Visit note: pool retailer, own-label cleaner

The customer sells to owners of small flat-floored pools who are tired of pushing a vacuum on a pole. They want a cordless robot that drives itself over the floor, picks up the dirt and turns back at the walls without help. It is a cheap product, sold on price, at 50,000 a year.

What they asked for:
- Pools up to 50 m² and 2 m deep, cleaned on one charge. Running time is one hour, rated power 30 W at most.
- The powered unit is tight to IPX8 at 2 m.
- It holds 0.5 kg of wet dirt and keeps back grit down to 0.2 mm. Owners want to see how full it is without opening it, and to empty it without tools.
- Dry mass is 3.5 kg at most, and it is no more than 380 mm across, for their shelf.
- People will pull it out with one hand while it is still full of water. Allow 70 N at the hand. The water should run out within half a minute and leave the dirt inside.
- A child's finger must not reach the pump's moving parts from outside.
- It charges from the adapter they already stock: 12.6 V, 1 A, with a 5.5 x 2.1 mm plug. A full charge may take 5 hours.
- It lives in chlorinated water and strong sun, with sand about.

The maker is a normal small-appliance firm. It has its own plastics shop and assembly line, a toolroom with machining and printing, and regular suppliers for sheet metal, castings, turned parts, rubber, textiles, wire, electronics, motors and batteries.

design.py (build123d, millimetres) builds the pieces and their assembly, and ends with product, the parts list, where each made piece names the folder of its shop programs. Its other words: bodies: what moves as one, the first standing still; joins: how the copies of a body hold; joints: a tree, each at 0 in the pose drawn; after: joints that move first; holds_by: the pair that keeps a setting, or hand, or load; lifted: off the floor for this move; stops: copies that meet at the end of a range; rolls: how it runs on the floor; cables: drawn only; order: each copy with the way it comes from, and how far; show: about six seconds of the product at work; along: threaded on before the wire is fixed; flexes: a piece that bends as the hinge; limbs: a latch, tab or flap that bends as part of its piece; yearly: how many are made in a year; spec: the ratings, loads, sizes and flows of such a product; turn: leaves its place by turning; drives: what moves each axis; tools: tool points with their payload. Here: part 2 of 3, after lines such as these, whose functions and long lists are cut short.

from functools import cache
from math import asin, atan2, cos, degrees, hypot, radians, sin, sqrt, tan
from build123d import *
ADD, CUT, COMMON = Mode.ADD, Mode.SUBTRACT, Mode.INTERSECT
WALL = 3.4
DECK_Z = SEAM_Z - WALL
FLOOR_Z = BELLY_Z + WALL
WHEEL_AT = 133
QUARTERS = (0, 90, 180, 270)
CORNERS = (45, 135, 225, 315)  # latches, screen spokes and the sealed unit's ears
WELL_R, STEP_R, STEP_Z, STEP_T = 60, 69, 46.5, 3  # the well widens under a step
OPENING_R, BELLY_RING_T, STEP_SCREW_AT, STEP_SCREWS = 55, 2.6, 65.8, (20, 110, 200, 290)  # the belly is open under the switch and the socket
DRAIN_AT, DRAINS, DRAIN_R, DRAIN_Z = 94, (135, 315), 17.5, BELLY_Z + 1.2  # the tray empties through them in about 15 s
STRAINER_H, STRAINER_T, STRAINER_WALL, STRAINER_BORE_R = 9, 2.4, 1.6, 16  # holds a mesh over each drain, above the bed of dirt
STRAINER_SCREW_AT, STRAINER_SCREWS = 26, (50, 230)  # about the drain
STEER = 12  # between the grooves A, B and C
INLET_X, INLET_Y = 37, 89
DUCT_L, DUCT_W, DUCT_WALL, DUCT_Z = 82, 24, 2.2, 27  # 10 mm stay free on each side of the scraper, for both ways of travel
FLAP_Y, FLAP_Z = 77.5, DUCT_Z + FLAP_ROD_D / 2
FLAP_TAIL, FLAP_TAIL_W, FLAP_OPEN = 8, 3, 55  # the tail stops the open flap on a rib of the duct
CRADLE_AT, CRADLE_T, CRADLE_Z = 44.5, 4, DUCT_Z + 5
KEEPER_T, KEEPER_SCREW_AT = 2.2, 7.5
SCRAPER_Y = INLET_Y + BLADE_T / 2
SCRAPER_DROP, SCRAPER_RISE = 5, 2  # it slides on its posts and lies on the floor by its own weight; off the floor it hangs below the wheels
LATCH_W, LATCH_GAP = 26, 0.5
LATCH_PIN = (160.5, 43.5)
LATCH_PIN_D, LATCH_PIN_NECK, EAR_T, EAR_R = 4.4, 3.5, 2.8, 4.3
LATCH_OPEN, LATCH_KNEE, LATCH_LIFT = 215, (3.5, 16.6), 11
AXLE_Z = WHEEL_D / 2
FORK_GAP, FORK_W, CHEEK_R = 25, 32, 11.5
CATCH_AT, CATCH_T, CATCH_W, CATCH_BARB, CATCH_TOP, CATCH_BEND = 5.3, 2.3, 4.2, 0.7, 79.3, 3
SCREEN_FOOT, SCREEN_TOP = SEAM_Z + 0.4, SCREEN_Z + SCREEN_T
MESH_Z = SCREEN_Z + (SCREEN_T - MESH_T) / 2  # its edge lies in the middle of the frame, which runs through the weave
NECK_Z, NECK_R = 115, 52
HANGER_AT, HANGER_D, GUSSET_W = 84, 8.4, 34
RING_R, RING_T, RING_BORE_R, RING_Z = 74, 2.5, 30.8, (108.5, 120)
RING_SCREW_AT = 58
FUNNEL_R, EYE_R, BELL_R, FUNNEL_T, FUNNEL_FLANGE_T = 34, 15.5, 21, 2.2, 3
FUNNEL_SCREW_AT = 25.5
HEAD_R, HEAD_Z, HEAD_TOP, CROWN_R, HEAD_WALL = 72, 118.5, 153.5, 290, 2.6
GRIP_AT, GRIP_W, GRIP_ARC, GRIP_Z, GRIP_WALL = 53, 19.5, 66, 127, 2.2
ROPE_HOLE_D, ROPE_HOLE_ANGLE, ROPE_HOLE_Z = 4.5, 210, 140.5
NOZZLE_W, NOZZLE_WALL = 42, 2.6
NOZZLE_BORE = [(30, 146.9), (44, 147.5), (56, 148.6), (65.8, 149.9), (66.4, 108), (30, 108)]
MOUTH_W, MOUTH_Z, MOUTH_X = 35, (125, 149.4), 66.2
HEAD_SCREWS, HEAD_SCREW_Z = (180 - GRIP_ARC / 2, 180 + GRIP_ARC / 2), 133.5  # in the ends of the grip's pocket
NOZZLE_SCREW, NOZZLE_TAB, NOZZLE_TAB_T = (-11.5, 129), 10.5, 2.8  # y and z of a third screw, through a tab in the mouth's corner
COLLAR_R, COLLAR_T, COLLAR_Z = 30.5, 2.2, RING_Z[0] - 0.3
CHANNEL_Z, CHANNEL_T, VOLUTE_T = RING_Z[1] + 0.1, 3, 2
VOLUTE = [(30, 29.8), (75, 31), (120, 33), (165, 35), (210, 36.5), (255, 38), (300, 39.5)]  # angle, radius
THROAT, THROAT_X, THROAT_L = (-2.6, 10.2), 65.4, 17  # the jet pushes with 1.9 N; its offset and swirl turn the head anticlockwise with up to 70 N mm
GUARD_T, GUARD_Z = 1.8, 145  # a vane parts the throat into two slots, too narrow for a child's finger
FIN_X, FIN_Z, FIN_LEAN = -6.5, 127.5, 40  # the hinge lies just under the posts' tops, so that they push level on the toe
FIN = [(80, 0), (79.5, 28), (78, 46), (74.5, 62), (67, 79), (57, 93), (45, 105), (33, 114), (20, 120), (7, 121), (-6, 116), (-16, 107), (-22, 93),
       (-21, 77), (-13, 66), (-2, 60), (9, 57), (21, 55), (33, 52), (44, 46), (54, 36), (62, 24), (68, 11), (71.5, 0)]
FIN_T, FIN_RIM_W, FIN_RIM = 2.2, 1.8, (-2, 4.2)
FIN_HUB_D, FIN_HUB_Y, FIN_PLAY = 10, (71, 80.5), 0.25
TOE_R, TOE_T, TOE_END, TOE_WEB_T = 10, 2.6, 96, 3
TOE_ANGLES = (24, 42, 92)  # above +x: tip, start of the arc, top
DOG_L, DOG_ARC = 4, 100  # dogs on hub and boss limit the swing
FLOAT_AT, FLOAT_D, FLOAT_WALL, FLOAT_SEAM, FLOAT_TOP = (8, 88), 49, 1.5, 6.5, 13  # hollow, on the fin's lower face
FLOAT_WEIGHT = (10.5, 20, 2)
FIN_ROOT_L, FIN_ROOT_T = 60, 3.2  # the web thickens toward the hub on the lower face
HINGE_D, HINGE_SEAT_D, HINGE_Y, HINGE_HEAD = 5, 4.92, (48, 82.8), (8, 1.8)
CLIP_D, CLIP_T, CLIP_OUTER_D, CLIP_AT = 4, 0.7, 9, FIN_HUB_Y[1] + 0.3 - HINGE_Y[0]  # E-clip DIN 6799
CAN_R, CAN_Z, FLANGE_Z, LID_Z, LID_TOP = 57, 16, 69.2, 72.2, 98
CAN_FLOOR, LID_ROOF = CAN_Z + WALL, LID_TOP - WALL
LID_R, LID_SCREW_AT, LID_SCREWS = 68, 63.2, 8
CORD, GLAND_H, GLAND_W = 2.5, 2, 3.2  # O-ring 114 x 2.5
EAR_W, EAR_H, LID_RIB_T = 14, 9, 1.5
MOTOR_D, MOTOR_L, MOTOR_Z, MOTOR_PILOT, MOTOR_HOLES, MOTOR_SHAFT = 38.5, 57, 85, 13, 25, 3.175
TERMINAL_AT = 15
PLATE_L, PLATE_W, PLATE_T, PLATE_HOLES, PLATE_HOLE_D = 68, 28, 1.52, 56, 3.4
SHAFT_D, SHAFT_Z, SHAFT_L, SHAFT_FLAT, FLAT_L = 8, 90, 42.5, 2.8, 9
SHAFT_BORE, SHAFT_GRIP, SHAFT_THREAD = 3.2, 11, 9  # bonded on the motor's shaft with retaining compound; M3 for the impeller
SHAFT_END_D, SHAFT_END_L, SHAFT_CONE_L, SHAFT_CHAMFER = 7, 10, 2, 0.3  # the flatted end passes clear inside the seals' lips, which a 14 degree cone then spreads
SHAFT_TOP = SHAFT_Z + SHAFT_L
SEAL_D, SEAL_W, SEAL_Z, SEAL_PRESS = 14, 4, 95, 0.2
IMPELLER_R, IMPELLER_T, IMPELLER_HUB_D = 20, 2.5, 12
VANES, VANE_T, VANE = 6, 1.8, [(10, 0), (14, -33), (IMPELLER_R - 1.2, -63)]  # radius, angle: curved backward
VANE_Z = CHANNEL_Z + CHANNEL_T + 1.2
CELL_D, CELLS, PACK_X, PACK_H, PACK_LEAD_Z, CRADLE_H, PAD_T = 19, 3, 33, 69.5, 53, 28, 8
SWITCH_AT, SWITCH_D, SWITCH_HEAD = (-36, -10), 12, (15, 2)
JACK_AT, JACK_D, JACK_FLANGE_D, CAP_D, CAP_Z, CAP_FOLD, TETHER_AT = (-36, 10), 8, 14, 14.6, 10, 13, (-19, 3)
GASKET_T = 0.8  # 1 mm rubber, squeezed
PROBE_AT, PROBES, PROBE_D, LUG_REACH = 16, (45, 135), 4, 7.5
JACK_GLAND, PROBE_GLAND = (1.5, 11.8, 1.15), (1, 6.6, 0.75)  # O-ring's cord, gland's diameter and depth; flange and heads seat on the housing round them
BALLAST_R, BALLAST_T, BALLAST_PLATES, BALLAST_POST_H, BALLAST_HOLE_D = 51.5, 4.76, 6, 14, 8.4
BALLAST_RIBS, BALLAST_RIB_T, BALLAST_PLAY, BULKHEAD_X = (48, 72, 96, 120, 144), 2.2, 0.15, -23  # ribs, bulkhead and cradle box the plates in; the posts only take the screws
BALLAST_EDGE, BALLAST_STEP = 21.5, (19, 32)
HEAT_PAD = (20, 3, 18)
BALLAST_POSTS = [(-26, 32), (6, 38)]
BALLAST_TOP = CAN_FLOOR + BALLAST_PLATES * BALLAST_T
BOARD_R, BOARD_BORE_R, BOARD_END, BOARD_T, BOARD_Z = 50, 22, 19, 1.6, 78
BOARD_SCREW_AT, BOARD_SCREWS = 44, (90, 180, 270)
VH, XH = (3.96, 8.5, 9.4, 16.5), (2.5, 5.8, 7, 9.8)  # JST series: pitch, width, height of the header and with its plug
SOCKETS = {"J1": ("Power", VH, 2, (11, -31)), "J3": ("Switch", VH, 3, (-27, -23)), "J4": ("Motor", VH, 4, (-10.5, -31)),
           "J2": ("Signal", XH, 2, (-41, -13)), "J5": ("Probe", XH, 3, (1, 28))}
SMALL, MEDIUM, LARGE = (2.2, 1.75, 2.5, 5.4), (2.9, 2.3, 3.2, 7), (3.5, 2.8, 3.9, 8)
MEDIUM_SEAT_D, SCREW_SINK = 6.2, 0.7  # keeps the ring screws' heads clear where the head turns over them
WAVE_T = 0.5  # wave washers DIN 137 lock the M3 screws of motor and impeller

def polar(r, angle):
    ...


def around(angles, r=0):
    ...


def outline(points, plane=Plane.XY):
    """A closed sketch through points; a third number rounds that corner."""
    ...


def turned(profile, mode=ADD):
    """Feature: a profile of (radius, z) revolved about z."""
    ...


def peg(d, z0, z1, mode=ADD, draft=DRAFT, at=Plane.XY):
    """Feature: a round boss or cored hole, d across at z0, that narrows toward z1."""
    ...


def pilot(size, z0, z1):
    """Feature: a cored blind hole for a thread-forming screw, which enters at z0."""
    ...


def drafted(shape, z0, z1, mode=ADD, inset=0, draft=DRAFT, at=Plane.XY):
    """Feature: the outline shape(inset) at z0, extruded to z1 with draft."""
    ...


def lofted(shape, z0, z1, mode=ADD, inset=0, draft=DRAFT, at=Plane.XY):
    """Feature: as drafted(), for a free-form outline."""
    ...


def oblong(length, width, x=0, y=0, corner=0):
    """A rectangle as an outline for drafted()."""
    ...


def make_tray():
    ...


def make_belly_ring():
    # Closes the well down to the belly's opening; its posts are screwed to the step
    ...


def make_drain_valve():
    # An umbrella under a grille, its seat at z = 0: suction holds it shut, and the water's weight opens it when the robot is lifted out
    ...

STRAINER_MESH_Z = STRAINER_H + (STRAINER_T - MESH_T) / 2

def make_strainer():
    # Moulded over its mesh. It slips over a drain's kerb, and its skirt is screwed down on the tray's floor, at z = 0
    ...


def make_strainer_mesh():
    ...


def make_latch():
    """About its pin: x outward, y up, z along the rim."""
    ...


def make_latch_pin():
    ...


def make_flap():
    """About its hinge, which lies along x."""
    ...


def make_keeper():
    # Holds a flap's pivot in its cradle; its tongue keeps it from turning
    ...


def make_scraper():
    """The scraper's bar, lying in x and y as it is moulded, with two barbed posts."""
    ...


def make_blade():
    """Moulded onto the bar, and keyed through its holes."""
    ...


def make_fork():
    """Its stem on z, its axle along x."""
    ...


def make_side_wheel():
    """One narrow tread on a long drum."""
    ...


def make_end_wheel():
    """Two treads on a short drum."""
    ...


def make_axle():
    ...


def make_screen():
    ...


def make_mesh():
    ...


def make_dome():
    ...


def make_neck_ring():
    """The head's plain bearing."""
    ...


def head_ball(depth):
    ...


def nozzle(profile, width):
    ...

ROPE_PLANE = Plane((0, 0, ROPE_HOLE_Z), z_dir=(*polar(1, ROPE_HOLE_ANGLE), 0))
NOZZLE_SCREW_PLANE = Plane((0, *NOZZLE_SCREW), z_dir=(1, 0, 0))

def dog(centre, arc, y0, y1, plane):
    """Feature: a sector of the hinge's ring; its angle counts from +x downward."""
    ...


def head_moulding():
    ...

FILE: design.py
def make_head():
    """The hole for the rope is drilled into the grip pocket after moulding."""
    with BuildPart() as head:
        add(head_moulding())
        peg(ROPE_HOLE_D, HEAD_R + 1, GRIP_AT, CUT, draft=0, at=ROPE_PLANE)
    return head.part


def volute(inset):
    """The water's way round the impeller and out through the throat, in plan."""
    low, high = THROAT[0] + inset, THROAT[1] - inset
    tongue = VOLUTE[0][1] - inset
    spiral = [(sqrt(tongue ** 2 - high ** 2), high), *(polar(r - inset, a) for a, r in VOLUTE[1:])]
    end = THROAT_X - inset + (3 if inset > -1 else -VOLUTE_T - 0.3)
    with BuildSketch() as sketch:
        with BuildLine():
            Spline(*spiral)
            Polyline(spiral[-1], (THROAT_X - THROAT_L - 0.45 * inset, low), (end, low), (end, high), spiral[0])
        make_face()
    return sketch.sketch


def make_channel():
    floor, screw_y, screw_z = CHANNEL_Z + CHANNEL_T, *NOZZLE_SCREW
    with BuildPart() as roof:
        add(head_ball(HEAD_WALL * 1.15 + 0.1))
        add(Pos(0, 0, -0.1) * nozzle(NOZZLE_BORE, NOZZLE_W - 2 * NOZZLE_WALL - 0.4))
    with BuildPart() as channel:
        lofted(volute, CHANNEL_Z, HEAD_TOP, inset=-VOLUTE_T - 0.3, draft=0.6)
        add(roof.part, mode=COMMON)
        lofted(volute, HEAD_TOP, floor, CUT, inset=-0.3, draft=0.6)
        ramp = [(THROAT_X - THROAT_L, floor), (THROAT_X - 0.6, floor), (THROAT_X - 0.7, floor + 1.4)]  # up to the mouth's sill
        extrude(outline(ramp, Plane.XZ.offset(1 - THROAT[0])), THROAT[1] - THROAT[0] + 2, dir=(0, 1, 0))
        drafted(oblong(THROAT_L - 1, GUARD_T, THROAT_X - THROAT_L / 2 - 0.8, sum(THROAT) / 2, 0.8), floor, GUARD_Z, draft=0.6)
        # the tail under the grip, with the two bosses that the robot hangs on, and the block for the screw in the mouth
        with BuildSketch(Plane.XY.offset(CHANNEL_Z)):
            Polygon(*[polar(r, a) for r, a in ((COLLAR_R, 120), (GRIP_AT + 8, HEAD_SCREWS[0] - 7), (GRIP_AT + 8, HEAD_SCREWS[0] + 7), (GRIP_AT - 5, 180),
                                               (GRIP_AT + 8, HEAD_SCREWS[1] - 7), (GRIP_AT + 8, HEAD_SCREWS[1] + 7), (COLLAR_R, 240))], align=None)
            fillet([v for v in vertices() if hypot(v.X, v.Y) > GRIP_AT], 4)
            with Locations((MOUTH_X - 6.5, screw_y / 2)):
                Rectangle(9, -screw_y)
        extrude(amount=CHANNEL_T)
        with Locations(*around(HEAD_SCREWS, GRIP_AT)):
            peg(MEDIUM[3], floor, HEAD_SCREW_Z - GRIP_WALL)
            pilot(MEDIUM, HEAD_SCREW_Z - GRIP_WALL, CHANNEL_Z)
        drafted(oblong(11, MEDIUM[3], MOUTH_X - 5.4, screw_y), CHANNEL_Z, screw_z + MEDIUM[3] / 2, draft=0.6)
        drafted(oblong(7, MEDIUM[3] - 4, MOUTH_X - 5.4, screw_y), CHANNEL_Z, screw_z - MEDIUM[3] / 2, CUT)
        peg(MEDIUM[1] + 0.1, MOUTH_X + 0.1, MOUTH_X - 8.5, CUT, draft=0.6, at=NOZZLE_SCREW_PLANE)
        # the collar that runs in the neck ring, with the funnel's bosses and its seat
        peg(2 * COLLAR_R + 7, CHANNEL_Z, floor, draft=0)
        turned([(COLLAR_R, CHANNEL_Z), (COLLAR_R - 0.13, COLLAR_Z + 0.6), (COLLAR_R - 0.6, COLLAR_Z), (COLLAR_R - COLLAR_T, COLLAR_Z), (COLLAR_R - COLLAR_T - 0.15, CHANNEL_Z)])
        with Locations(*around(QUARTERS, FUNNEL_SCREW_AT)):
            peg(MEDIUM[3] + 0.2, CHANNEL_Z, COLLAR_Z)
            pilot(MEDIUM, COLLAR_Z, CHANNEL_Z)
        peg(2 * (EYE_R + FUNNEL_T) + 0.3, CHANNEL_Z, floor, CUT)
    return channel.part


FIN_PLANE = Plane((0, 0, 0), x_dir=(1, 0, 0), z_dir=(0, 1, 0))


def fin_outline(inset):
    points = []
    for k, (y, z) in enumerate(FIN):
        (y0, z0), (y1, z1) = FIN[max(k - 1, 0)], FIN[min(k + 1, len(FIN) - 1)]
        step = hypot(y1 - y0, z1 - z0)
        points.append((y - inset * (z1 - z0) / step, z + inset * (y1 - y0) / step if z else 3 * inset))
    with BuildSketch() as sketch:
        with BuildLine():
            Spline(*points)
            Line(points[-1], points[0])
        make_face()
    return sketch.sketch


def toe(inset):
    """The hook's section about the hinge, in x and downward."""
    (tip, knee, top), inside, outside = TOE_ANGLES, TOE_R + inset, TOE_R + TOE_T - inset
    turn = degrees(inset / TOE_R)
    point = polar(inside / cos(radians(knee - tip - turn)), -tip - turn)
    with BuildSketch() as sketch:
        with BuildLine():
            Polyline(polar(inside, -knee), point, polar(outside, -tip - turn - 4))
            RadiusArc(polar(outside, -tip - turn - 4), polar(outside, turn - top), outside)
            Line(polar(outside, turn - top), polar(inside, turn - top))
            RadiusArc(polar(inside, turn - top), polar(inside, -knee), -inside)
        make_face()
    return sketch.sketch


def make_fin():
    """Upright about its hinge, which lies along y; the float is on its +x face."""
    y0, y1 = FIN_HUB_Y
    with BuildPart() as root:
        lofted(fin_outline, 0, FIN_RIM[1], inset=FIN_RIM_W / 2, draft=2, at=Plane.YZ)
        wedge = [(0, 0), (FIN_ROOT_T, 0), (FIN_ROOT_T, FIN_ROOT_L / 2), (FIN_T / 2 - 0.1, FIN_ROOT_L), (0, FIN_ROOT_L)]
        extrude(outline(wedge, Plane.XZ), y1, both=True, mode=COMMON)
    with BuildPart() as fin:
        for face in FIN_RIM:
            lofted(fin_outline, 0, face, draft=2, at=Plane.YZ)
        for face in FIN_RIM:
            lofted(fin_outline, face, FIN_T / 2 * face / abs(face), CUT, inset=FIN_RIM_W, draft=3, at=Plane.YZ)
        add(root.part)
        seat = Plane((0, *FLOAT_AT), z_dir=(1, 0, 0))
        peg(FLOAT_D + 0.1, FIN_T / 2, FLOAT_SEAM, draft=1.5, at=seat)
        peg(FLOAT_D - 2 * FLOAT_WALL - 0.2, FLOAT_SEAM, FIN_T / 2, CUT, draft=1.5, at=seat)
        peg(FLOAT_WEIGHT[0] - 0.4, FIN_T / 2, FIN_T / 2 + FLOAT_WEIGHT[2], draft=2, at=seat)
        peg(FLOAT_WEIGHT[0] - 3.4, FIN_T / 2 + FLOAT_WEIGHT[2], FIN_T / 2, CUT, draft=2, at=seat)
        peg(FIN_HUB_D, y0, y1, draft=0, at=FIN_PLANE)
        dog(270, DOG_ARC, y0 - DOG_L, y0, FIN_PLANE)
        with BuildSketch(FIN_PLANE.offset(y1 - TOE_WEB_T)):
            Circle(TOE_R + TOE_T + 0.4)
            Polygon((0, 2), polar(3 * TOE_R, 4 - TOE_ANGLES[0]), polar(3 * TOE_R, -TOE_ANGLES[2] - 4), (-1.5, 0), align=None, mode=COMMON)
        extrude(amount=TOE_WEB_T)
        lofted(toe, y1, TOE_END, inset=-0.1, draft=0.6, at=FIN_PLANE)
        peg(HINGE_D + FIN_PLAY, y0 - DOG_L, y1, CUT, draft=0, at=FIN_PLANE)
    return fin.part


def make_float_cap():
    """Welded on; it shuts in the weight, and the air that rights the fin."""
    r, h = FLOAT_D / 2 - 0.1, FLOAT_TOP - FLOAT_SEAM
    with BuildPart() as cap:
        turned([(0, h), (r - 0.15, h, 2), (r, 0), (r - FLOAT_WALL - 0.1, 0), (r - FLOAT_WALL - 0.2, -1.5), (r - FLOAT_WALL - 1.1, -1.5),
                (r - FLOAT_WALL - 1.1, 0.6), (r - FLOAT_WALL - 1.2, h - FLOAT_WALL, 0.8), (0, h - FLOAT_WALL)])
        hold, reach = FLOAT_WEIGHT[1] / 2 - 3, FIN_T / 2 + FLOAT_WEIGHT[2] + 0.2 - FLOAT_SEAM
        turned([(hold - 0.7, h - FLOAT_WALL), (hold + 0.7, h - FLOAT_WALL), (hold + 0.5, reach), (hold - 0.5, reach)])
    return cap.part


def make_hinge_shaft():
    # Knurled into the head from inside; an E-clip in its groove keeps the fin on
    r, length, groove = HINGE_D / 2, HINGE_Y[1] - HINGE_Y[0], CLIP_AT
    with BuildPart() as shaft:
        turned([(0, -HINGE_HEAD[1]), (HINGE_HEAD[0] / 2, -HINGE_HEAD[1], 0.5), (HINGE_HEAD[0] / 2, 0), (r, 0), (r, groove), (CLIP_D / 2, groove),
                (CLIP_D / 2, groove + CLIP_T + 0.05), (r, groove + CLIP_T + 0.05), (r, length - 0.5), (r - 0.4, length), (0, length)])
    return shaft.part


# ---- Sealed unit

def pack_outline(inset):
    with BuildSketch() as sketch:
        with Locations((PACK_X, 0)):
            SlotCenterToCenter((CELLS - 1) * CELL_D, CELL_D - 2 * inset, rotation=90)
    return sketch.sketch


def make_housing():
    rest, step_y, rib_top = SCREEN_TOP, BALLAST_STEP[1], BALLAST_TOP - 1
    with BuildPart() as can:
        turned([(0, CAN_Z), (CAN_R - 0.7, CAN_Z, 4), (CAN_R, FLANGE_Z), (LID_R - 1.7, FLANGE_Z), (LID_R - 1.6, rest), (LID_R - 0.1, rest), (LID_R, LID_Z),
                (CAN_R, LID_Z), (CAN_R - 0.1, LID_Z + 4.2), (CAN_R - 0.8, LID_Z + 5), (CAN_R - WALL + 0.1, LID_Z + 5), (CAN_R - WALL - 0.7, CAN_FLOOR, 1), (0, CAN_FLOOR)])
        with PolarLocations(LID_SCREW_AT, LID_SCREWS):
            peg(MEDIUM[2], LID_Z, FLANGE_Z, CUT, draft=0)
        # the pack's cradle, and the ballast's ribs and posts; the bulkhead also keeps the leads' slack away from the motor
        drafted(pack_outline, CAN_FLOOR, CAN_FLOOR + CRADLE_H, inset=-2.6)
        drafted(oblong(BALLAST_RIB_T + 0.4, 2 * (step_y - BALLAST_PLAY), PACK_X), CAN_FLOOR, rib_top, draft=0.55)
        drafted(pack_outline, CAN_FLOOR + CRADLE_H, CAN_FLOOR, CUT, inset=-0.6)
        drafted(oblong(BALLAST_RIB_T + 0.4, 2 * (BALLAST_EDGE - BALLAST_PLAY), BULKHEAD_X), CAN_FLOOR, rib_top, draft=0.55)
        with Locations(*around([side * a for side in (1, -1) for a in BALLAST_RIBS], BALLAST_R + BALLAST_PLAY + 1.5)):
            drafted(oblong(3, BALLAST_RIB_T + 0.4), CAN_FLOOR, rib_top, draft=0.55)
        with Locations(*BALLAST_SCREWS):
            peg(MEDIUM[3], CAN_FLOOR, CAN_FLOOR + BALLAST_POST_H)
            pilot(MEDIUM, CAN_FLOOR + BALLAST_POST_H, CAN_FLOOR + 1)
        # switch, charging socket with its cap's collar, and water probes
        with Locations(SWITCH_AT):
            peg(SWITCH_D + 0.3, CAN_FLOOR, CAN_Z, CUT, draft=0)
        with Locations(JACK_AT):
            peg(CAP_D + 3.8, CAN_Z, CAP_Z)
            peg(CAP_D + 0.1, CAP_Z, CAN_Z, CUT)
            peg(JACK_D + 0.3, CAN_FLOOR, CAN_Z, CUT, draft=0)
            peg(JACK_GLAND[1], CAN_Z, CAN_Z + JACK_GLAND[2], CUT, draft=0)
        with Locations(TETHER_AT):
            peg(SMALL[3], CAN_Z, CAP_Z)
            peg(SMALL[1], CAP_Z, CAN_Z + 0.5, CUT, draft=0)
        with Locations(*around(PROBES, PROBE_AT)):
            peg(PROBE_D + 0.2, CAN_FLOOR, CAN_Z, CUT, draft=0)
            peg(PROBE_GLAND[1], CAN_Z, CAN_Z + PROBE_GLAND[2], CUT, draft=0)
    return can.part


def make_lid():
    bore, gland, plate = CAN_R + 0.3, CAN_R + GLAND_W, MOTOR_Z + PLATE_T
    with BuildPart() as lid:
        with Locations(*around(CORNERS)):
            drafted(oblong(2 * (HANGER_AT - LID_R) + EAR_W, EAR_W, LID_R, corner=EAR_W / 2 - 0.1), LID_TOP, LID_TOP - EAR_H)
            drafted(oblong(2 * (HANGER_AT - LID_R) + EAR_W, EAR_W, LID_R, corner=EAR_W / 2 - 0.1), LID_TOP - EAR_H, LID_ROOF, CUT, inset=2.2)
        with Locations(*around(CORNERS, HANGER_AT)):
            peg(LARGE[2], LID_TOP, LID_ROOF, CUT, draft=0)
        peg(2 * LID_R - 2, LID_Z, LID_TOP, CUT, draft=0)
        turned([(0, LID_TOP), (gland - 0.6, LID_TOP, 1), (gland - 0.3, LID_Z + 4), (LID_R - 2.3, LID_Z + 4), (LID_R - 2, LID_TOP), (LID_R, LID_TOP),
                (LID_R - 0.3, LID_Z), (gland, LID_Z), (gland, LID_Z + GLAND_H), (bore + 0.3, LID_Z + GLAND_H), (bore, LID_Z + GLAND_H + 0.5), (bore - 0.3, LID_ROOF, 1), (0, LID_ROOF)])
        with PolarLocations(LID_SCREW_AT, LID_SCREWS):
            peg(MEDIUM[3] + 0.9, LID_Z + 3, LID_TOP - 1.2)
            pilot(MEDIUM, LID_Z, LID_Z + 12.5)
            peg(MEDIUM[1] + 2.4, LID_TOP, LID_Z + 12, CUT)
        with PolarLocations(LID_SCREW_AT, LID_SCREWS, start_angle=180 / LID_SCREWS):
            drafted(oblong(8, LID_RIB_T + 0.3), LID_Z + 3, LID_TOP - 1.2, draft=0.6)
        # the seals' seat, and under it the sleeve that centres the motor
        peg(SEAL_D + 5.4, LID_TOP, SEAL_Z + 2 * SEAL_W + 0.8)
        peg(SEAL_D + 3.6, LID_ROOF, plate)
        turned([(0, plate), (MOTOR_PILOT / 2 + 0.5, plate), (MOTOR_PILOT / 2 + 0.1, plate + 0.5), (MOTOR_PILOT / 2, SEAL_Z - 2.5), (SHAFT_D / 2 + 0.6, SEAL_Z - 2.5),
                (SHAFT_D / 2 + 0.6, SEAL_Z), (SEAL_D / 2, SEAL_Z), (SEAL_D / 2, SEAL_Z + 2 * SEAL_W), (SEAL_D / 2 + 0.4, SEAL_Z + 2 * SEAL_W + 0.8),
                (0, SEAL_Z + 2 * SEAL_W + 0.8)], CUT)
        for places, foot in ((PLATE_SCREWS, plate), (around(BOARD_SCREWS, BOARD_SCREW_AT), BOARD_Z)):
            with Locations(*places):
                peg(MEDIUM[3], LID_ROOF, foot)
                pilot(MEDIUM, foot, LID_ROOF + 0.7)
    return lid.part


def make_funnel():
    # Leads the water into the impeller's eye. Its neck is centred in the channel's floor, and its flange is screwed against the collar
    foot, top, neck = COLLAR_Z - FUNNEL_FLANGE_T, CHANNEL_Z + CHANNEL_T, EYE_R + FUNNEL_T
    with BuildPart() as funnel:
        turned([(EYE_R, top), (neck - 0.4, top), (neck, top - 0.6), (neck + 0.2, COLLAR_Z + 3), (BELL_R, COLLAR_Z), (FUNNEL_R - 0.1, COLLAR_Z, 0.4), (FUNNEL_R, foot),
                (EYE_R + 0.3, foot, BELL_R - EYE_R)])
        with Locations(*around(QUARTERS, FUNNEL_SCREW_AT)):
            peg(MEDIUM[2], foot, COLLAR_Z, CUT, draft=0)
    return funnel.part


def vane(inset):
    with BuildSketch() as sketch:
        with BuildLine(mode=Mode.PRIVATE) as middle:
            ThreePointArc(*[polar(r, a) for r, a in VANE])
        SlotArc(middle.wire(), VANE_T - 2 * inset)
    return sketch.sketch


def shaft_end(inset):
    with BuildSketch() as sketch:
        Circle(SHAFT_END_D / 2 - inset)
        with Locations((SHAFT_FLAT - inset, 0)):
            Rectangle(SHAFT_D, SHAFT_D, align=(Align.MIN, Align.CENTER), mode=CUT)
    return sketch.sketch


def make_impeller():
    # Half open, turning anticlockwise seen from above; its bore has the shaft's flat
    foot = SHAFT_TOP - FLAT_L + 0.5
    with BuildPart() as impeller:
        peg(2 * IMPELLER_R, SHAFT_TOP, SHAFT_TOP + IMPELLER_T, draft=2)
        peg(IMPELLER_HUB_D, SHAFT_TOP, foot)
        with PolarLocations(0, VANES):
            drafted(vane, SHAFT_TOP, VANE_Z, inset=-0.1)
        drafted(shaft_end, SHAFT_TOP, foot, CUT, inset=-0.03, draft=-0.55)
        peg(3.3, SHAFT_TOP, SHAFT_TOP + IMPELLER_T, CUT, draft=0)
    return impeller.part


def make_pump_shaft():
    # Runs in the seals. Bored for the motor's shaft at z = 0, tapped M3 and flatted at the top
    r, end = SHAFT_D / 2, SHAFT_END_D / 2
    with BuildPart() as shaft:
        turned([(0, SHAFT_GRIP + 2.9), (SHAFT_BORE / 2, SHAFT_GRIP + 2), (SHAFT_BORE / 2, 0.3), (SHAFT_BORE / 2 + 0.3, 0), (r - SHAFT_CHAMFER, 0), (r, SHAFT_CHAMFER),
                (r, SHAFT_L - SHAFT_END_L - SHAFT_CONE_L), (end, SHAFT_L - SHAFT_END_L), (end, SHAFT_L - SHAFT_CHAMFER),
                (end - SHAFT_CHAMFER, SHAFT_L), (1.5, SHAFT_L), (1.5, SHAFT_L - SHAFT_THREAD), (1.25, SHAFT_L - SHAFT_THREAD), (1.25, SHAFT_L - SHAFT_THREAD - 2),
                (0, SHAFT_L - SHAFT_THREAD - 2.75)])
        with Locations((SHAFT_FLAT, 0, SHAFT_L)):
            Box(SHAFT_D, SHAFT_D, FLAT_L, align=(Align.MIN, Align.CENTER, Align.MAX), mode=CUT)
    return shaft.part


def make_motor_plate():
    # Keeps the motor's screws inside the sealed room, and spreads its heat
    with BuildPart() as plate:
        with BuildSketch():
            RectangleRounded(PLATE_W, PLATE_L, 4)
            Circle(MOTOR_PILOT / 2 + 0.1, mode=CUT)
            with Locations(*MOTOR_SCREWS, *PLATE_SCREWS):
                Circle(PLATE_HOLE_D / 2, mode=CUT)
        extrude(amount=PLATE_T)
    return plate.part


def ballast_outline():
    x, y = BALLAST_STEP
    with BuildSketch() as sketch:
        Circle(BALLAST_R)
        Polygon((-CAN_R, BALLAST_EDGE), (x, BALLAST_EDGE), (x, y), (CAN_R, y), (CAN_R, CAN_R), (-CAN_R, CAN_R), align=None, mode=COMMON)
        fillet(sketch.vertices(), 2.5)
    return sketch.sketch


def make_ballast():
    # The air in the sealed unit would float the robot; with these plates it weighs 0.7 kg under water
    with BuildPart() as plate:
        with BuildSketch():
            add(ballast_outline())
            with Locations(*BALLAST_POSTS):
                Circle(BALLAST_HOLE_D / 2, mode=CUT)
        extrude(amount=BALLAST_T)
    return plate.part


def make_pack_pad():
    # Foam between the pack and the lid
    with BuildPart() as pad:
        with BuildSketch():
            RectangleRounded(CELL_D - 3, (CELLS - 1) * CELL_D + 8, 3)
        extrude(amount=PAD_T)
    return pad.part


def make_boot():
    # Wraps the switch's head; its lip is the gasket against the housing's floor, at z = 0
    r, under = 0.97 * SWITCH_HEAD[0] / 2, -GASKET_T - SWITCH_HEAD[1]
    with BuildPart() as boot:
        turned([(SWITCH_D / 2 + 0.1, 0.2), (r + 1.2, 0.2), (r + 1.2, under - 1, 0.8), (5.8, under - 1.2), (5.4, under - 4.2, 1), (0, under - 4.2), (0, under - 3.1),
                (4.4, under - 3.1), (4.8, under), (r, under), (r, -GASKET_T), (SWITCH_D / 2 + 0.1, -GASKET_T)])
    return boot.part


def make_socket_cap():
    # Plugs the collar round the charging socket; its strap runs along x to a screw
    reach = hypot(TETHER_AT[0] - JACK_AT[0], TETHER_AT[1] - JACK_AT[1])
    with BuildPart() as cap:
        with BuildSketch():
            Circle(CAP_D / 2 + 2)
            SlotCenterToCenter(22, 6)
            with Locations((reach / 2, 0)):
                SlotCenterToCenter(reach, 6)
            with Locations((reach, 0)):
                Circle(SMALL[2] / 2, mode=CUT)
        extrude(amount=-1.6)
        turned([(0, 0), (CAP_D / 2 + 0.45, 0), (CAP_D / 2 + 0.45, 2), (CAP_D / 2 - 0.4, 3), (CAP_D / 2 - 2.6, 3), (CAP_D / 2 - 2.8, 1), (0, 1)])
    return cap.part


def board_outline():
    with BuildSketch() as sketch:
        Circle(BOARD_R)
        Circle(BOARD_BORE_R, mode=CUT)
        with Locations((BOARD_END, 0)):
            Rectangle(BOARD_R, 2 * BOARD_R, align=(Align.MIN, Align.CENTER), mode=CUT)
        fillet(sketch.vertices().group_by(Axis.X)[-1], 1.5)
    return sketch.sketch


def make_board():
    # Hangs round the motor, parts downward
    with BuildPart() as board:
        with BuildSketch():
            add(board_outline())
            with Locations(*around(BOARD_SCREWS, BOARD_SCREW_AT)):
                Circle(MEDIUM[2] / 2, mode=CUT)
            for _, series, poles, (x, y) in SOCKETS.values():
                if series is VH:
                    with Locations((x, -y)), GridLocations(VH[0], 0, poles, 1):
                        Circle(0.85, mode=CUT)
        extrude(amount=BOARD_T)
    return board.part


# ---- Bought parts

def make_motor_case():
    """Its face at z = 0: can, magnets, bushes and terminals."""
    r, bore = MOTOR_D / 2, MOTOR_SHAFT / 2 + 0.03
    with BuildPart() as case:
        turned([(bore, 4), (MOTOR_PILOT / 2 - 0.05, 4, 0.6), (MOTOR_PILOT / 2 - 0.05, 0), (r, 0, 1), (r, -MOTOR_L, 1), (5, -MOTOR_L), (5, -MOTOR_L - 4, 0.6), (bore, -MOTOR_L - 4),
                (bore, 3 - MOTOR_L), (r - 1.5, 3 - MOTOR_L), (r - 1.5, -44), (13, -44), (13, -9), (r - 1.5, -9), (r - 1.5, -4), (bore, -4)])
        with Locations(*MOTOR_SCREWS):
            peg(3, 0, -4, CUT, draft=0)
        with Locations((TERMINAL_AT, 0, -MOTOR_L), (-TERMINAL_AT, 0, -MOTOR_L)):
            Box(0.6, 3.5, 5, align=(Align.CENTER, Align.CENTER, Align.MAX))
    return case.part


def make_motor_rotor():
    """Shaft, armature and commutator."""
    r, tip = MOTOR_SHAFT / 2, SHAFT_Z + SHAFT_GRIP - MOTOR_Z
    with BuildPart() as rotor:
        turned([(0, tip), (r - 0.3, tip), (r, tip - 0.3), (r, -4.1), (3, -4.1), (3, -6), (10, -8), (10, -12), (12.5, -12), (12.5, -41), (10, -41), (10, -45), (4, -46),
                (4, 3.1 - MOTOR_L), (r, 3.1 - MOTOR_L), (r, -MOTOR_L - 3.5), (0, -MOTOR_L - 3.5)])
    return rotor.part


def make_shaft_seal():
    r, lip = (SEAL_D + SEAL_PRESS) / 2, SHAFT_D / 2 - 0.1
    with BuildPart() as seal:
        turned([(lip + 0.4, 0), (r - 0.3, 0), (r, 0.4), (r, SEAL_W), (r - 0.9, SEAL_W), (r - 0.9, 1.2), (lip + 1.4, 1.2), (lip + 1.3, SEAL_W - 0.6), (lip + 0.4, SEAL_W - 0.6),
                (lip, SEAL_W - 1.4), (lip + 0.4, 1.6)])
    return seal.part


def make_pack():
    """Three cells in a sleeve, their protection board along one side."""
    with BuildPart() as pack:
        with BuildSketch():
            with GridLocations(0, CELL_D - 0.4, 1, CELLS):
                Circle(CELL_D / 2)
            Rectangle(CELL_D - 7, (CELLS - 1) * CELL_D)
        extrude(amount=PACK_H)
        with Locations((CELL_D / 2 - 2, 0, PACK_LEAD_Z - CAN_FLOOR + 8)):
            Box(6, 2 * CELL_D + 4, 20)
    return pack.part


def make_switch():
    """The underside of its head at z = 0."""
    with BuildPart() as switch:
        peg(SWITCH_HEAD[0], 0, -SWITCH_HEAD[1], draft=0)
        peg(8.4, -SWITCH_HEAD[1], -SWITCH_HEAD[1] - 3, draft=0)
        peg(SWITCH_D, 0, 10, draft=0)
        peg(SWITCH_D - 1.4, 10, 18, draft=0)
        with GridLocations(5, 0, 2, 1):
            with Locations((0, 0, 20)):
                Box(0.6, 2.8, 5)
    return switch.part


def nut(d, flats, height):
    with BuildPart() as hexagon:
        with BuildSketch():
            RegularPolygon(flats / 2, 6, major_radius=False)
            Circle(d / 2, mode=CUT)
        extrude(amount=height)
    return hexagon.part


def make_lock_nut():
    with BuildPart() as lock_nut:
        add(nut(PROBE_D, 7, 3.2))
        turned([(PROBE_D / 2, 3.2), (3.3, 3.2), (3.3, 4.5), (2.8, 5), (PROBE_D / 2, 5)])
    return lock_nut.part


def make_heat_pad():
    """Leads the motor's heat into the ballast, and so through the housing's floor to the water; the can slides in on its film."""
    with BuildPart() as pad:
        Box(*HEAT_PAD, align=(Align.CENTER, Align.MAX, Align.MAX))
    return pad.part


def washer(bore, d, height):
    with BuildPart() as ring:
        turned([(bore / 2, 0), (d / 2, 0), (d / 2, height), (bore / 2, height)])
    return ring.part


def make_jack():
    with BuildPart() as jack:
        turned([(0, -13), (3.25, -13), (3.25, -8), (JACK_D / 2, -8), (JACK_D / 2, 0), (JACK_FLANGE_D / 2, 0), (JACK_FLANGE_D / 2, 2), (2.8, 2), (2.8, -7), (1, -7), (1, 1), (0, 1)])
    return jack.part


def make_ring_terminal():
    """Its barrel is bent upright."""
    with BuildPart() as terminal:
        with BuildSketch():
            Circle(PROBE_D)
            Rectangle(LUG_REACH, 2.6, align=(Align.MIN, Align.CENTER))
            Circle(PROBE_D / 2 + 0.15, mode=CUT)
        extrude(amount=0.6)
        with Locations((LUG_REACH, 0)):
            peg(2.8, 0, 6, draft=0)
    return terminal.part


def header(series, poles):
    """A shrouded socket with a slot for its plug's key."""
    pitch, width, height, _ = series
    length = pitch * (poles - 1) + 4.4
    with BuildPart() as socket:
        Box(length, width, height, align=(Align.CENTER, Align.CENTER, Align.MIN))
        with Locations((0, 0, 2)):
            Box(length - 1.6, width - 1.6, height, align=(Align.CENTER, Align.CENTER, Align.MIN), mode=CUT)
            Box(2, width, height, align=(Align.CENTER, Align.MIN, Align.MIN), mode=CUT)
    return socket.part


def plug(series, poles):
    pitch, width, _, height = series
    length = pitch * (poles - 1) + 4.4
    with BuildPart() as body:
        with Locations((0, 0, 2)):
            Box(length - 1.56, width - 1.6, height - 2, align=(Align.CENTER, Align.CENTER, Align.MIN))
            Box(2, width / 2, height - 2, align=(Align.CENTER, Align.MIN, Align.MIN))
    return body.part


def screw(d, length, head_d, head_h, point=0):
    """A pan head screw with a cross recess; a thread-forming one has a point."""
    tip = [(d / 2, point - length), (d / 10, -length)] if point else [(d / 2, 0.36 - length), (d / 2 - 0.36, -length)]
    with BuildPart() as pan:
        turned([(0, head_h), (head_d * 0.32, head_h), (head_d / 2, head_h * 0.55, head_h * 0.3), (head_d / 2, 0), (d / 2, 0), *tip, (0, -length)])
        with Locations(Pos(0, 0, head_h), Pos(0, 0, head_h) * Rot(0, 0, 90)):
            Box(head_d * 0.55, d / 4, head_h, mode=CUT)
    return pan.part


def tapping(d, length):
    return screw(d, length, round(1.9 * d, 1), 0.83 * d, 0.8 * d)


def make_clip():
    with BuildPart() as clip:
        with BuildSketch():
            Circle(CLIP_OUTER_D / 2)
            Circle(CLIP_D / 2, mode=CUT)
            Polygon((0, 1.7), (1.2, 1.7), (5, 2.8), (5, -2.8), (1.2, -1.7), (0, -1.7), align=None, mode=CUT)
        extrude(amount=CLIP_T)
    return clip.part


def o_ring(bore, cord):
    with BuildPart() as ring:
        Torus((bore + cord) / 2, cord / 2)
    return ring.part


# ---- Places
FLIP = Rot(180, 0, 0)
TOWERS = [Pos(-WHEEL_AT, 0), Pos(WHEEL_AT, 0) * Rot(0, 0, 180), Pos(0, -WHEEL_AT) * Rot(0, 0, 180), Pos(0, WHEEL_AT)]  # left, right, front, rear
FORKS = [tower * Rot(0, 0, setting) for tower, setting in zip(TOWERS, (0, 0, STEER, 0))]
AXLES = [fork * Pos(0, 0, AXLE_Z) for fork in FORKS]
INLETS = [Rot(0, 0, a) * Pos(INLET_X, 0) for a in (180, 0)]  # front, rear
FLAPS = [place * Pos(0, FLAP_Y, FLAP_Z) for place in INLETS]

KEEPERS = [place * Pos(side * (CRADLE_AT + KEEPER_SCREW_AT), FLAP_Y, CRADLE_Z) * Rot(0, 0, side * 90) for place in INLETS for side in (1, -1)]
SCRAPERS = [place * Pos(0, SCRAPER_Y) * Rot(90, 0, 0) for place in INLETS]
STRAINERS = [place * Pos(0, 0, FLOOR_Z) for place in around(DRAINS, DRAIN_AT)]
LATCHES = [place * Pos(LATCH_PIN[0], 0, LATCH_PIN[1]) * Rot(90, 0, 0) for place in around(CORNERS)]
FIN_PLACE = Pos(FIN_X, 0, FIN_Z) * Rot(0, FIN_LEAN, 0)
MOTOR_SCREWS = [(0, side * MOTOR_HOLES / 2) for side in (1, -1)]
PLATE_SCREWS = [(0, side * PLATE_HOLES / 2) for side in (1, -1)]
BALLAST_SCREWS = [(x, side * y) for side in (1, -1) for x, y in BALLAST_POSTS]
BOARD_FACE = BOARD_Z - BOARD_T
CAP_PLACE = Pos(*JACK_AT, CAP_Z) * Rot(0, 0, degrees(atan2(TETHER_AT[1] - JACK_AT[1], TETHER_AT[0] - JACK_AT[0])))

if __name__ == "__main__":
    fork, axle, latch, latch_pin, side_wheel, end_wheel = make_fork(), make_axle(), make_latch(), make_latch_pin(), make_side_wheel(), make_end_wheel()
    flap, keeper, scraper, blade, mesh = make_flap(), make_keeper(), make_scraper(), make_blade(), make_mesh()
    ballast, seal, terminal = make_ballast(), make_shaft_seal(), make_ring_terminal()
    medium, long_screw, large, small = tapping(MEDIUM[0], 9.5), tapping(MEDIUM[0], 13), tapping(LARGE[0], 13), tapping(SMALL[0], 9.5)
    m3_short, m3_long = screw(3, 5, 5.6, 2.4), screw(3, 10, 5.6, 2.4)
    probe, ballast_screw, strainer, strainer_mesh = screw(PROBE_D, 10, 8, 3.1), tapping(MEDIUM[0], 25), make_strainer(), make_strainer_mesh()
    ballast_washer, probe_gasket, probe_nut = washer(3.2, 12, 1), o_ring(PROBE_D, PROBE_GLAND[0]), make_lock_nut()
    wave_washer, heat_pad, drain_valve = washer(3.2, 7, WAVE_T), make_heat_pad(), make_drain_valve()
    headers = {key: Pos(*at, BOARD_FACE) * FLIP * header(series, poles) for key, (_, series, poles, at) in SOCKETS.items()}
    plugs = {key: Pos(*at, BOARD_FACE) * FLIP * plug(series, poles) for key, (_, series, poles, at) in SOCKETS.items()}
    assembly = Compound(children=[
        make_tray(),  # Tray-1
        make_belly_ring(),  # Belly ring-1
        *[place * Pos(0, 0, STEP_Z) * small for place in around(STEP_SCREWS, STEP_SCREW_AT)],  # Step screw
        *[place * Pos(0, 0, DRAIN_Z) * drain_valve for place in around(DRAINS, DRAIN_AT)],  # Drain valve
        *[place * strainer for place in STRAINERS],  # Drain strainer
        *[place * Pos(0, 0, STRAINER_MESH_Z) * strainer_mesh for place in STRAINERS],  # Strainer mesh
        *[place * lug * Pos(0, 0, STRAINER_H + STRAINER_T) * medium for place in STRAINERS for lug in around(STRAINER_SCREWS, STRAINER_SCREW_AT)],  # Strainer screw
        *[place * fork for place in FORKS],  # Fork
        *[place * Rot(0, -90, 0) * side_wheel for place in AXLES[:2]],  # Side wheel
        *[place * Rot(0, -90, 0) * end_wheel for place in AXLES[2:]],  # End wheel
        *[place * Pos(-FORK_W / 2 - 0.1, 0) * Rot(0, 90, 0) * axle for place in AXLES],  # Axle
        *[place * latch for place in LATCHES],  # Latch
        *[place * Pos(0, 0, -LATCH_W / 2 - LATCH_GAP - EAR_T - 0.25) * latch_pin for place in LATCHES],  # Latch pin
        *[place * flap for place in FLAPS],  # Flap
        *[place * keeper for place in KEEPERS],  # Flap keeper
        *[place * Pos(0, 0, KEEPER_T) * medium for place in KEEPERS],  # Keeper screw
        *[place * scraper for place in SCRAPERS],  # Scraper bar
        *[place * blade for place in SCRAPERS],  # Scraper blade
        make_screen(),  # Screen frame-1
        *[place * Pos(0, 0, MESH_Z) * mesh for place in around(QUARTERS)],  # Filter mesh
        make_dome(),  # Dome-1
        make_neck_ring(),  # Neck ring-1
        *[place * Pos(0, 0, NECK_Z + RING_T - SCREW_SINK) * medium for place in around(QUARTERS, RING_SCREW_AT)],  # Ring screw
        make_housing(),  # Housing-1
        make_lid(),  # Housing lid-1
        Pos(0, 0, LID_Z + GLAND_H / 2) * o_ring(2 * CAN_R, CORD),  # Housing O-ring-1
        *[place * Pos(0, 0, FLANGE_Z) * FLIP * long_screw for place in PolarLocations(LID_SCREW_AT, LID_SCREWS)],  # Lid screw
        *[place * Pos(0, 0, LID_ROOF) * FLIP * large for place in around(CORNERS, HANGER_AT)],  # Hanger screw
        Pos(0, 0, MOTOR_Z) * make_motor_case(),  # Motor case-1
        Pos(0, 0, MOTOR_Z) * make_motor_rotor(),  # Motor rotor-1
        Pos(0, 0, MOTOR_Z) * make_motor_plate(),  # Motor plate-1
        *[Pos(x, y, MOTOR_Z + PLATE_T) * wave_washer for x, y in MOTOR_SCREWS],  # Motor washer
        *[Pos(x, y, MOTOR_Z + PLATE_T + WAVE_T) * m3_short for x, y in MOTOR_SCREWS],  # Motor screw
        *[Pos(x, y, MOTOR_Z) * FLIP * medium for x, y in PLATE_SCREWS],  # Plate screw
        Pos(0, 0, SHAFT_Z) * make_pump_shaft(),  # Pump shaft-1
        *[Pos(0, 0, SEAL_Z + k * SEAL_W) * seal for k in range(2)],  # Shaft seal
        make_funnel(),  # Funnel-1
        *[place * Pos(0, 0, COLLAR_Z - FUNNEL_FLANGE_T) * FLIP * long_screw for place in around(QUARTERS, FUNNEL_SCREW_AT)],  # Funnel screw
        make_impeller(),  # Impeller-1
        Pos(0, 0, SHAFT_TOP + IMPELLER_T) * wave_washer,  # Impeller washer-1
        Pos(0, 0, SHAFT_TOP + IMPELLER_T + WAVE_T) * m3_long,  # Impeller screw-1
        Pos(PACK_X, 0, CAN_FLOOR) * make_pack(),  # Battery pack-1
        Pos(PACK_X, 0, CAN_FLOOR + PACK_H) * make_pack_pad(),  # Pack pad-1
        *[Pos(0, 0, CAN_FLOOR + k * BALLAST_T) * side * ballast for side in (Pos(), Pos(0, 0, BALLAST_T) * FLIP) for k in range(BALLAST_PLATES)],  # Ballast plate
        *[place * Pos(0, BALLAST_EDGE, BALLAST_TOP - 0.5) * heat_pad for place in around((0, 180))],  # Heat pad
        *[Pos(x, y, BALLAST_TOP) * ballast_washer for x, y in BALLAST_SCREWS],  # Ballast washer
        *[Pos(x, y, BALLAST_TOP + 1) * ballast_screw for x, y in BALLAST_SCREWS],  # Ballast screw
        Pos(*SWITCH_AT, CAN_Z - GASKET_T) * make_switch(),  # Power switch-1
        Pos(*SWITCH_AT, CAN_Z) * make_boot(),  # Switch boot-1
        Pos(*SWITCH_AT, CAN_FLOOR) * nut(SWITCH_D, 14, 2.5),  # Switch nut-1
        Pos(*JACK_AT, CAN_Z) * FLIP * make_jack(),  # Charging socket-1
        Pos(*JACK_AT, CAN_Z + JACK_GLAND[2] / 2) * o_ring(JACK_D, JACK_GLAND[0]),  # Socket gasket-1
        Pos(*JACK_AT, CAN_FLOOR) * nut(JACK_D, 10, 2.5),  # Socket nut-1
        CAP_PLACE * make_socket_cap(),  # Socket cap-1
        Pos(*TETHER_AT, CAP_Z - 1.6) * FLIP * tapping(SMALL[0], 6.5),  # Cap screw-1
        *[place * Pos(0, 0, CAN_Z) * FLIP * probe for place in around(PROBES, PROBE_AT)],  # Water probe
        *[place * Pos(0, 0, CAN_Z + PROBE_GLAND[2] / 2) * probe_gasket for place in around(PROBES, PROBE_AT)],  # Probe gasket
        *[place * Pos(0, 0, CAN_FLOOR) * terminal for place in around(PROBES, PROBE_AT)],  # Probe terminal
        *[place * Pos(0, 0, CAN_FLOOR + 0.6) * probe_nut for place in around(PROBES, PROBE_AT)],  # Probe nut
        Pos(0, 0, BOARD_Z) * FLIP * make_board(),  # Control board-1
        *[place * Pos(0, 0, BOARD_FACE) * FLIP * medium for place in around(BOARD_SCREWS, BOARD_SCREW_AT)],  # Board screw
        headers["J1"],  # Power header-1
        plugs["J1"],  # Power plug-1
        headers["J3"],  # Switch header-1
        plugs["J3"],  # Switch plug-1
        headers["J4"],  # Motor header-1
        plugs["J4"],  # Motor plug-1
        headers["J2"],  # Signal header-1
        plugs["J2"],  # Signal plug-1
        headers["J5"],  # Probe header-1
        plugs["J5"],  # Probe plug-1
        make_head(),  # Head shell-1
        make_channel(),  # Head channel-1
        *[place * Pos(0, 0, HEAD_SCREW_Z) * long_screw for place in around(HEAD_SCREWS, GRIP_AT)],  # Head screw
        Pos(MOUTH_X + NOZZLE_TAB_T, *NOZZLE_SCREW) * Rot(0, 90, 0) * medium,  # Nozzle screw-1
        Pos(FIN_X, HINGE_Y[0], FIN_Z) * Rot(-90, 0, 0) * make_hinge_shaft(),  # Hinge shaft-1
        Pos(FIN_X, HINGE_Y[0] + CLIP_AT, FIN_Z) * Rot(-90, 0, 0) * make_clip(),  # Fin clip-1
        FIN_PLACE * make_fin(),  # Fin-1
        FIN_PLACE * Pos(FIN_T / 2, *FLOAT_AT) * Rot(0, 90, 0) * washer(*FLOAT_WEIGHT),  # Float weight-1
        FIN_PLACE * Pos(FLOAT_SEAM, *FLOAT_AT) * Rot(0, 90, 0) * make_float_cap(),  # Float cap-1
    ])


def point(place, *at):
    return [round(v, 3) for v in (place * Pos(*at)).position]


def way(place, *along):
    return [round(v, 5) for v in (place * Pos(*along)).position - place.position]


def copies(name, count, first=1):
    return [f"{name}-{k}" for k in range(first, first + count)]


def made(folder, material, finish, **more):
    return {"folder": folder, "material": material, "finish": finish, **more}


def bought(name, finish, material, grams, **more):
    return {"bought": name, "finish": finish, "material": material, "grams": grams, **more}


def stainless(size):
    return {"bought": size, "finish": "stainless steel", "material": "stainless steel 316"}


def thread(male, d, pitch, start, end):
    return {"male": male, "d": d, "pitch": pitch, "from": list(start), "to": list(end)}


def put(names, source=None, travel=0, **more):
    step = {"put": [names] if isinstance(names, str) else names, **more}
    return step | {"from": list(source), "travel": travel} if source else step


def lead(d, colour, *stations):
    return {"d": d, "finish": f"{colour} plastic", "through": [["body", list(at), list(heading)] for at, heading in stations]}


def pole(socket, side):
    """Where a lead enters its plug."""
    _, (pitch, _, _, height), poles, (x, y) = SOCKETS[socket]
    return (x + side * pitch * (poles - 1) / 2, y, BOARD_FACE - height), UP


UP, DOWN = (0, 0, 1), (0, 0, -1)
GREEN, WHITE, PALE = "#b2d400 plastic", "#ececee plastic", "#d5d9dc plastic"
MOTOR = "brushed DC motor 555, 12 V 30 W, 3100 rpm at 0.07 N m"
WHEELS = ("left wheel", "right wheel", "front wheel", "rear wheel")
WHEEL_COPIES = (*copies("Side wheel", 2), *copies("End wheel", 2))
POLES = ((-1, "red"), (1, "black"))
HEADERS, PLUGS = ([f"{name} {kind}-1" for name, *_ in SOCKETS.values()] for kind in ("header", "plug"))
ENDS = ("front", "rear")
TERMINAL_Z = MOTOR_Z - MOTOR_L - 3

product = {
    "name": "Cordless pool cleaning robot",
    "yearly": 50000,
    "pieces": {
        "Tray": made("tray", "ASA", WHITE),
        "Belly ring": made("belly_ring", "ASA", WHITE),
        "Drain valve": made("drain_valve", "silicone", "white rubber"),
        "Drain strainer": made("drain_strainer", "PP", WHITE),
        "Strainer mesh": made("strainer_mesh", "fabric", PALE),
        "Fork": made("fork", "acetal (POM)", WHITE),
        "Side wheel": made("side_wheel", "PP", GREEN),
        "End wheel": made("end_wheel", "PP", GREEN),
        "Axle": made("axle", "acetal (POM)", GREEN),
        "Latch": made("latch", "PP", GREEN),
        "Latch pin": made("latch_pin", "acetal (POM)", GREEN),
        "Flap": made("flap", "ABS", WHITE),
        "Flap keeper": made("flap_keeper", "acetal (POM)", WHITE),
        "Scraper bar": made("scraper_bar", "acetal (POM)", WHITE),  # sinks, and so keeps the blade on the floor
        "Scraper blade": made("scraper_blade", "TPE", PALE),
        "Screen frame": made("screen_frame", "PP", WHITE),
        "Filter mesh": made("filter_mesh", "fabric", PALE),
        "Dome": made("dome", "PC", "clear"),
        "Neck ring": made("neck_ring", "acetal (POM)", WHITE),
        "Housing": made("housing", "ABS", PALE),
        "Housing lid": made("housing_lid", "ABS", PALE),
        "Motor plate": made("motor_plate", "galvanised steel DX51D", "zinc steel"),
        "Pump shaft": made("pump_shaft", "stainless steel 316", "stainless steel", threads=[thread(False, 3, 0.5, (0, 0, SHAFT_L), (0, 0, SHAFT_L - SHAFT_THREAD))]),
        "Funnel": made("funnel", "ABS", PALE),
        "Impeller": made("impeller", "PP-GF30", "black plastic"),
        "Pack pad": made("pack_pad", "foam", "black rubber"),
        "Ballast plate": made("ballast_plate", "mild steel S235", "zinc steel"),
        "Switch boot": made("switch_boot", "silicone", "grey rubber"),
        "Socket cap": made("socket_cap", "silicone", "grey rubber"),
        "Control board": made("control_board", "FR4", "green plastic"),
        "Head shell": made("head_shell", "ASA", GREEN),
        "Head channel": made("head_channel", "PC-ABS", GREEN),
        "Hinge shaft": made("hinge_shaft", "stainless steel 316", "stainless steel"),
        "Fin": made("fin", "ASA", GREEN),
        "Float cap": made("float_cap", "ASA", GREEN),
        "Motor case": bought(MOTOR, "zinc steel", "steel", 150, threads=[thread(False, 3, 0.5, (x, y, 0), (x, y, -4)) for x, y in MOTOR_SCREWS]),
        "Motor rotor": bought(MOTOR, "copper", "steel", 95),
        "Shaft seal": bought("rotary shaft lip seal 8 x 14 x 4, NBR, stainless spring, greased", "black rubber", "rubber NBR", 1),
        "Housing O-ring": {"bought": "ORING 114x2.5", "material": "silicone", "finish": "red rubber"},
        "Battery pack": bought("lithium-ion battery pack 3S 18650, 11.1 V 3500 mAh, with protection circuit and thermistor", "blue plastic", "lithium-ion cells", 160),
        "Power switch": bought("latching push switch 12 mm, 24 V 5 A", "black plastic", "PA6", 7, threads=[thread(True, SWITCH_D, 0.75, (0, 0, 0), (0, 0, 10))]),
        "Switch nut": bought("panel nut M12 x 0.75", "nickel", "brass", 1.2, threads=[thread(False, SWITCH_D, 0.75, (0, 0, 0), (0, 0, 2.5))]),
        "Charging socket": bought("sealed DC panel socket 5.5 x 2.1, M8 x 1, potted, IP68 with no plug in, 3 A", "nickel", "brass", 5,
                                  threads=[thread(True, JACK_D, 1, (0, 0, 0), (0, 0, -8))]),
        "Socket gasket": {"bought": "ORING 8x1.5", "material": "rubber EPDM", "finish": "black rubber"},
        "Socket nut": bought("panel nut M8 x 1", "nickel", "brass", 0.8, threads=[thread(False, JACK_D, 1, (0, 0, 0), (0, 0, 2.5))]),
        "Water probe": stainless("ISO7045 M4x10"),
        "Probe gasket": {"bought": "ORING 4x1", "material": "rubber EPDM", "finish": "black rubber"},
        "Probe terminal": bought("ring terminal M4, angled", "tin", "brass", 0.6),
        "Probe nut": stainless("ISO10511 M4"),
        **{f"{name} {kind}": bought(f"JST {'VH' if series is VH else 'XH'} {kind}, {poles} poles, {10 if series is VH else 3} A", "white plastic", "PA6", round(poles * series[0] / 10, 1))
           for name, series, poles, _ in SOCKETS.values() for kind in ("header", "plug")},
        "Ballast washer": bought("wide washer 3.2 x 12 x 1", "zinc steel", "steel", 0.8),
        "Fin clip": stainless("DIN6799 4"),
        "Motor screw": stainless("ISO7045 M3x5"),
        **{name: stainless("DIN137 M3") for name in ("Motor washer", "Impeller washer")},
        "Heat pad": bought("thermal gap pad 20 x 3 x 18, 3 W/m K, self-adhesive, film on one face", "grey rubber", "silicone", 3),
        "Float weight": {"bought": "ISO7089 M10"},
        "Impeller screw": stainless("ISO7045 M3x10"),
        "Hanger screw": stainless("TAPPING 3.5x13"),
        "Step screw": stainless("TAPPING 2.2x9.5"),
        "Cap screw": stainless("TAPPING 2.2x6.5"),
        "Ballast screw": stainless("TAPPING 2.9x25"),
        **{name: stainless("TAPPING 2.9x13") for name in ("Lid screw", "Funnel screw", "Head screw")},
        **{name: stainless("TAPPING 2.9x9.5") for name in ("Keeper screw", "Ring screw", "Plate screw", "Board screw", "Nozzle screw", "Strainer screw")},
    },
    "bodies": {
        "body": ["Tray-1", "Dome-1", "Housing-1"],
        "impeller": ["Motor rotor-1", "Pump shaft-1", "Impeller-1", "Impeller washer-1", "Impeller screw-1"],
        "head": ["Head shell-1", "Head channel-1", "Funnel-1", *copies("Funnel screw", 4), *copies("Head screw", 2), "Nozzle screw-1", "Hinge shaft-1", "Fin clip-1"],
        "fin": ["Fin-1", "Float weight-1", "Float cap-1"],
        "front fork": ["Fork-3", "Axle-3"],
        "rear fork": ["Fork-4", "Axle-4"],
        **{wheel: [copy] for wheel, copy in zip(WHEELS, WHEEL_COPIES)},
        "front flap": ["Flap-1"],
        "rear flap": ["Flap-2"],
        **{f"{end} scraper": [f"Scraper bar-{k}", f"Scraper blade-{k}"] for k, end in enumerate(ENDS, 1)},
        "socket cap": ["Socket cap-1"],
        **{f"latch {k}": [f"Latch-{k}"] for k in range(1, 5)},
    },
    "joins": [
        *[[f"Fork-{k}", "Tray-1", "snap"] for k in (1, 2)],
        *[[f"Axle-{k}", f"Fork-{k}", "snap"] for k in range(1, 5)],
        *[[pin, "Tray-1", "snap"] for pin in copies("Latch pin", 4)],
        *[[f"Scraper blade-{k}", f"Scraper bar-{k}", "overmould"] for k in (1, 2)],
        *[["Screen frame-1", mesh, "overmould"] for mesh in copies("Filter mesh", 4)],
        *[[f"Drain strainer-{k}", f"Strainer mesh-{k}", "overmould"] for k in (1, 2)],
        *[[seal, "Housing lid-1", "press"] for seal in copies("Shaft seal", 2)],
        ["Pump shaft-1", "Motor rotor-1", "glue"],  # retaining compound; a feeler sets the shaft 1 mm off the motor's boss while it cures
        ["Pack pad-1", "Battery pack-1", "glue"],  # the pads come with their own adhesive film
        *[[f"Heat pad-{k}", f"Ballast plate-{k * BALLAST_PLATES - 1}", "glue"] for k in (1, 2)],
        # A valve's stem is pulled through by its tail until the bead stands over the grille; the umbrella flexes open without a joint of its own
        *[[valve, "Tray-1", "snap"] for valve in copies("Drain valve", 2)],
        *[[socket, "Control board-1", "solder"] for socket in HEADERS],
        # The plugs hold by their contacts' grip and their own latches, and come off by hand
        *[[*pair, "press"] for pair in zip(PLUGS, HEADERS)],
        ["Hinge shaft-1", "Head shell-1", "press"],
        ["Float cap-1", "Fin-1", "weld"],
        *[[latch, "Dome-1", "snap"] for latch in copies("Latch", 4)],
    ],
    "joints": [
        {"name": "impeller", "type": "hinge", "on": "body", "moves": "impeller", "at": [0, 0, MOTOR_Z], "axis": UP},
        {"name": "head", "type": "hinge", "on": "body", "moves": "head", "at": [0, 0, RING_Z[1]], "axis": UP, "after": {"fin": -FIN_LEAN}, "holds_by": "load"},
        {"name": "fin", "type": "hinge", "on": "head", "moves": "fin", "at": [FIN_X, FIN_HUB_Y[0], FIN_Z], "axis": [0, 1, 0], "range": [-FIN_LEAN, 0], "holds_by": "load"},
        # With its catch pressed a fork turns freely and pulls right out, the side forks too; the range covers the three grooves only
        *[{"name": f"{end} steering", "type": "turn-slide", "on": "body", "moves": f"{end} fork", "at": point(tower, 0, 0, DECK_Z), "axis": UP, "lifted": True,
           "range": {"turn": turn, "slide": [-5, 0]}, "after": {f"{end} catch": CATCH_BEND, f"{end} steering.slide": -5}, "holds_by": [fork, "Tray-1"]}
          for end, tower, fork, turn in (("front", TOWERS[2], "Fork-3", [-2 * STEER, 0]), ("rear", TOWERS[3], "Fork-4", [-STEER, STEER]))],
        *[{"name": wheel, "type": "hinge", "on": on, "moves": wheel, "at": point(place, 0, 0, 0), "axis": way(place, 1, 0, 0)}
          for wheel, on, place in zip(WHEELS, ("body", "body", "front fork", "rear fork"), AXLES)],
        *[{"name": flap, "type": "hinge", "on": "body", "moves": flap, "at": point(place, 0, 0, 0), "axis": way(place, 1, 0, 0), "range": [0, FLAP_OPEN], "holds_by": "load"}
          for flap, place in zip(("front flap", "rear flap"), FLAPS)],
        *[{"name": f"{end} scraper", "type": "slide", "on": "body", "moves": f"{end} scraper", "at": point(place, 0, DUCT_Z, 0), "axis": UP,
           "range": [-SCRAPER_DROP, SCRAPER_RISE], "lifted": True, "holds_by": "load"} for end, place in zip(ENDS, SCRAPERS)],
        *[{"name": f"latch {k}", "type": "hinge", "on": "body", "moves": f"latch {k}", "at": point(place, 0, 0, 0), "axis": way(place, 0, 0, -1), "range": [0, LATCH_OPEN],
           "after": {f"hook {k}": LATCH_LIFT}, "holds_by": [f"hook {k}", "Dome-1"]} for k, place in enumerate(LATCHES, 1)],
        {"name": "socket cap", "type": "hinge", "on": "body", "moves": "socket cap", "at": point(CAP_PLACE, CAP_FOLD, 0, -0.8), "axis": way(CAP_PLACE, 0, -1, 0),
         "range": [0, 100], "flexes": "Socket cap-1", "lifted": True, "holds_by": ["Socket cap-1", "Housing-1"]},
    ],
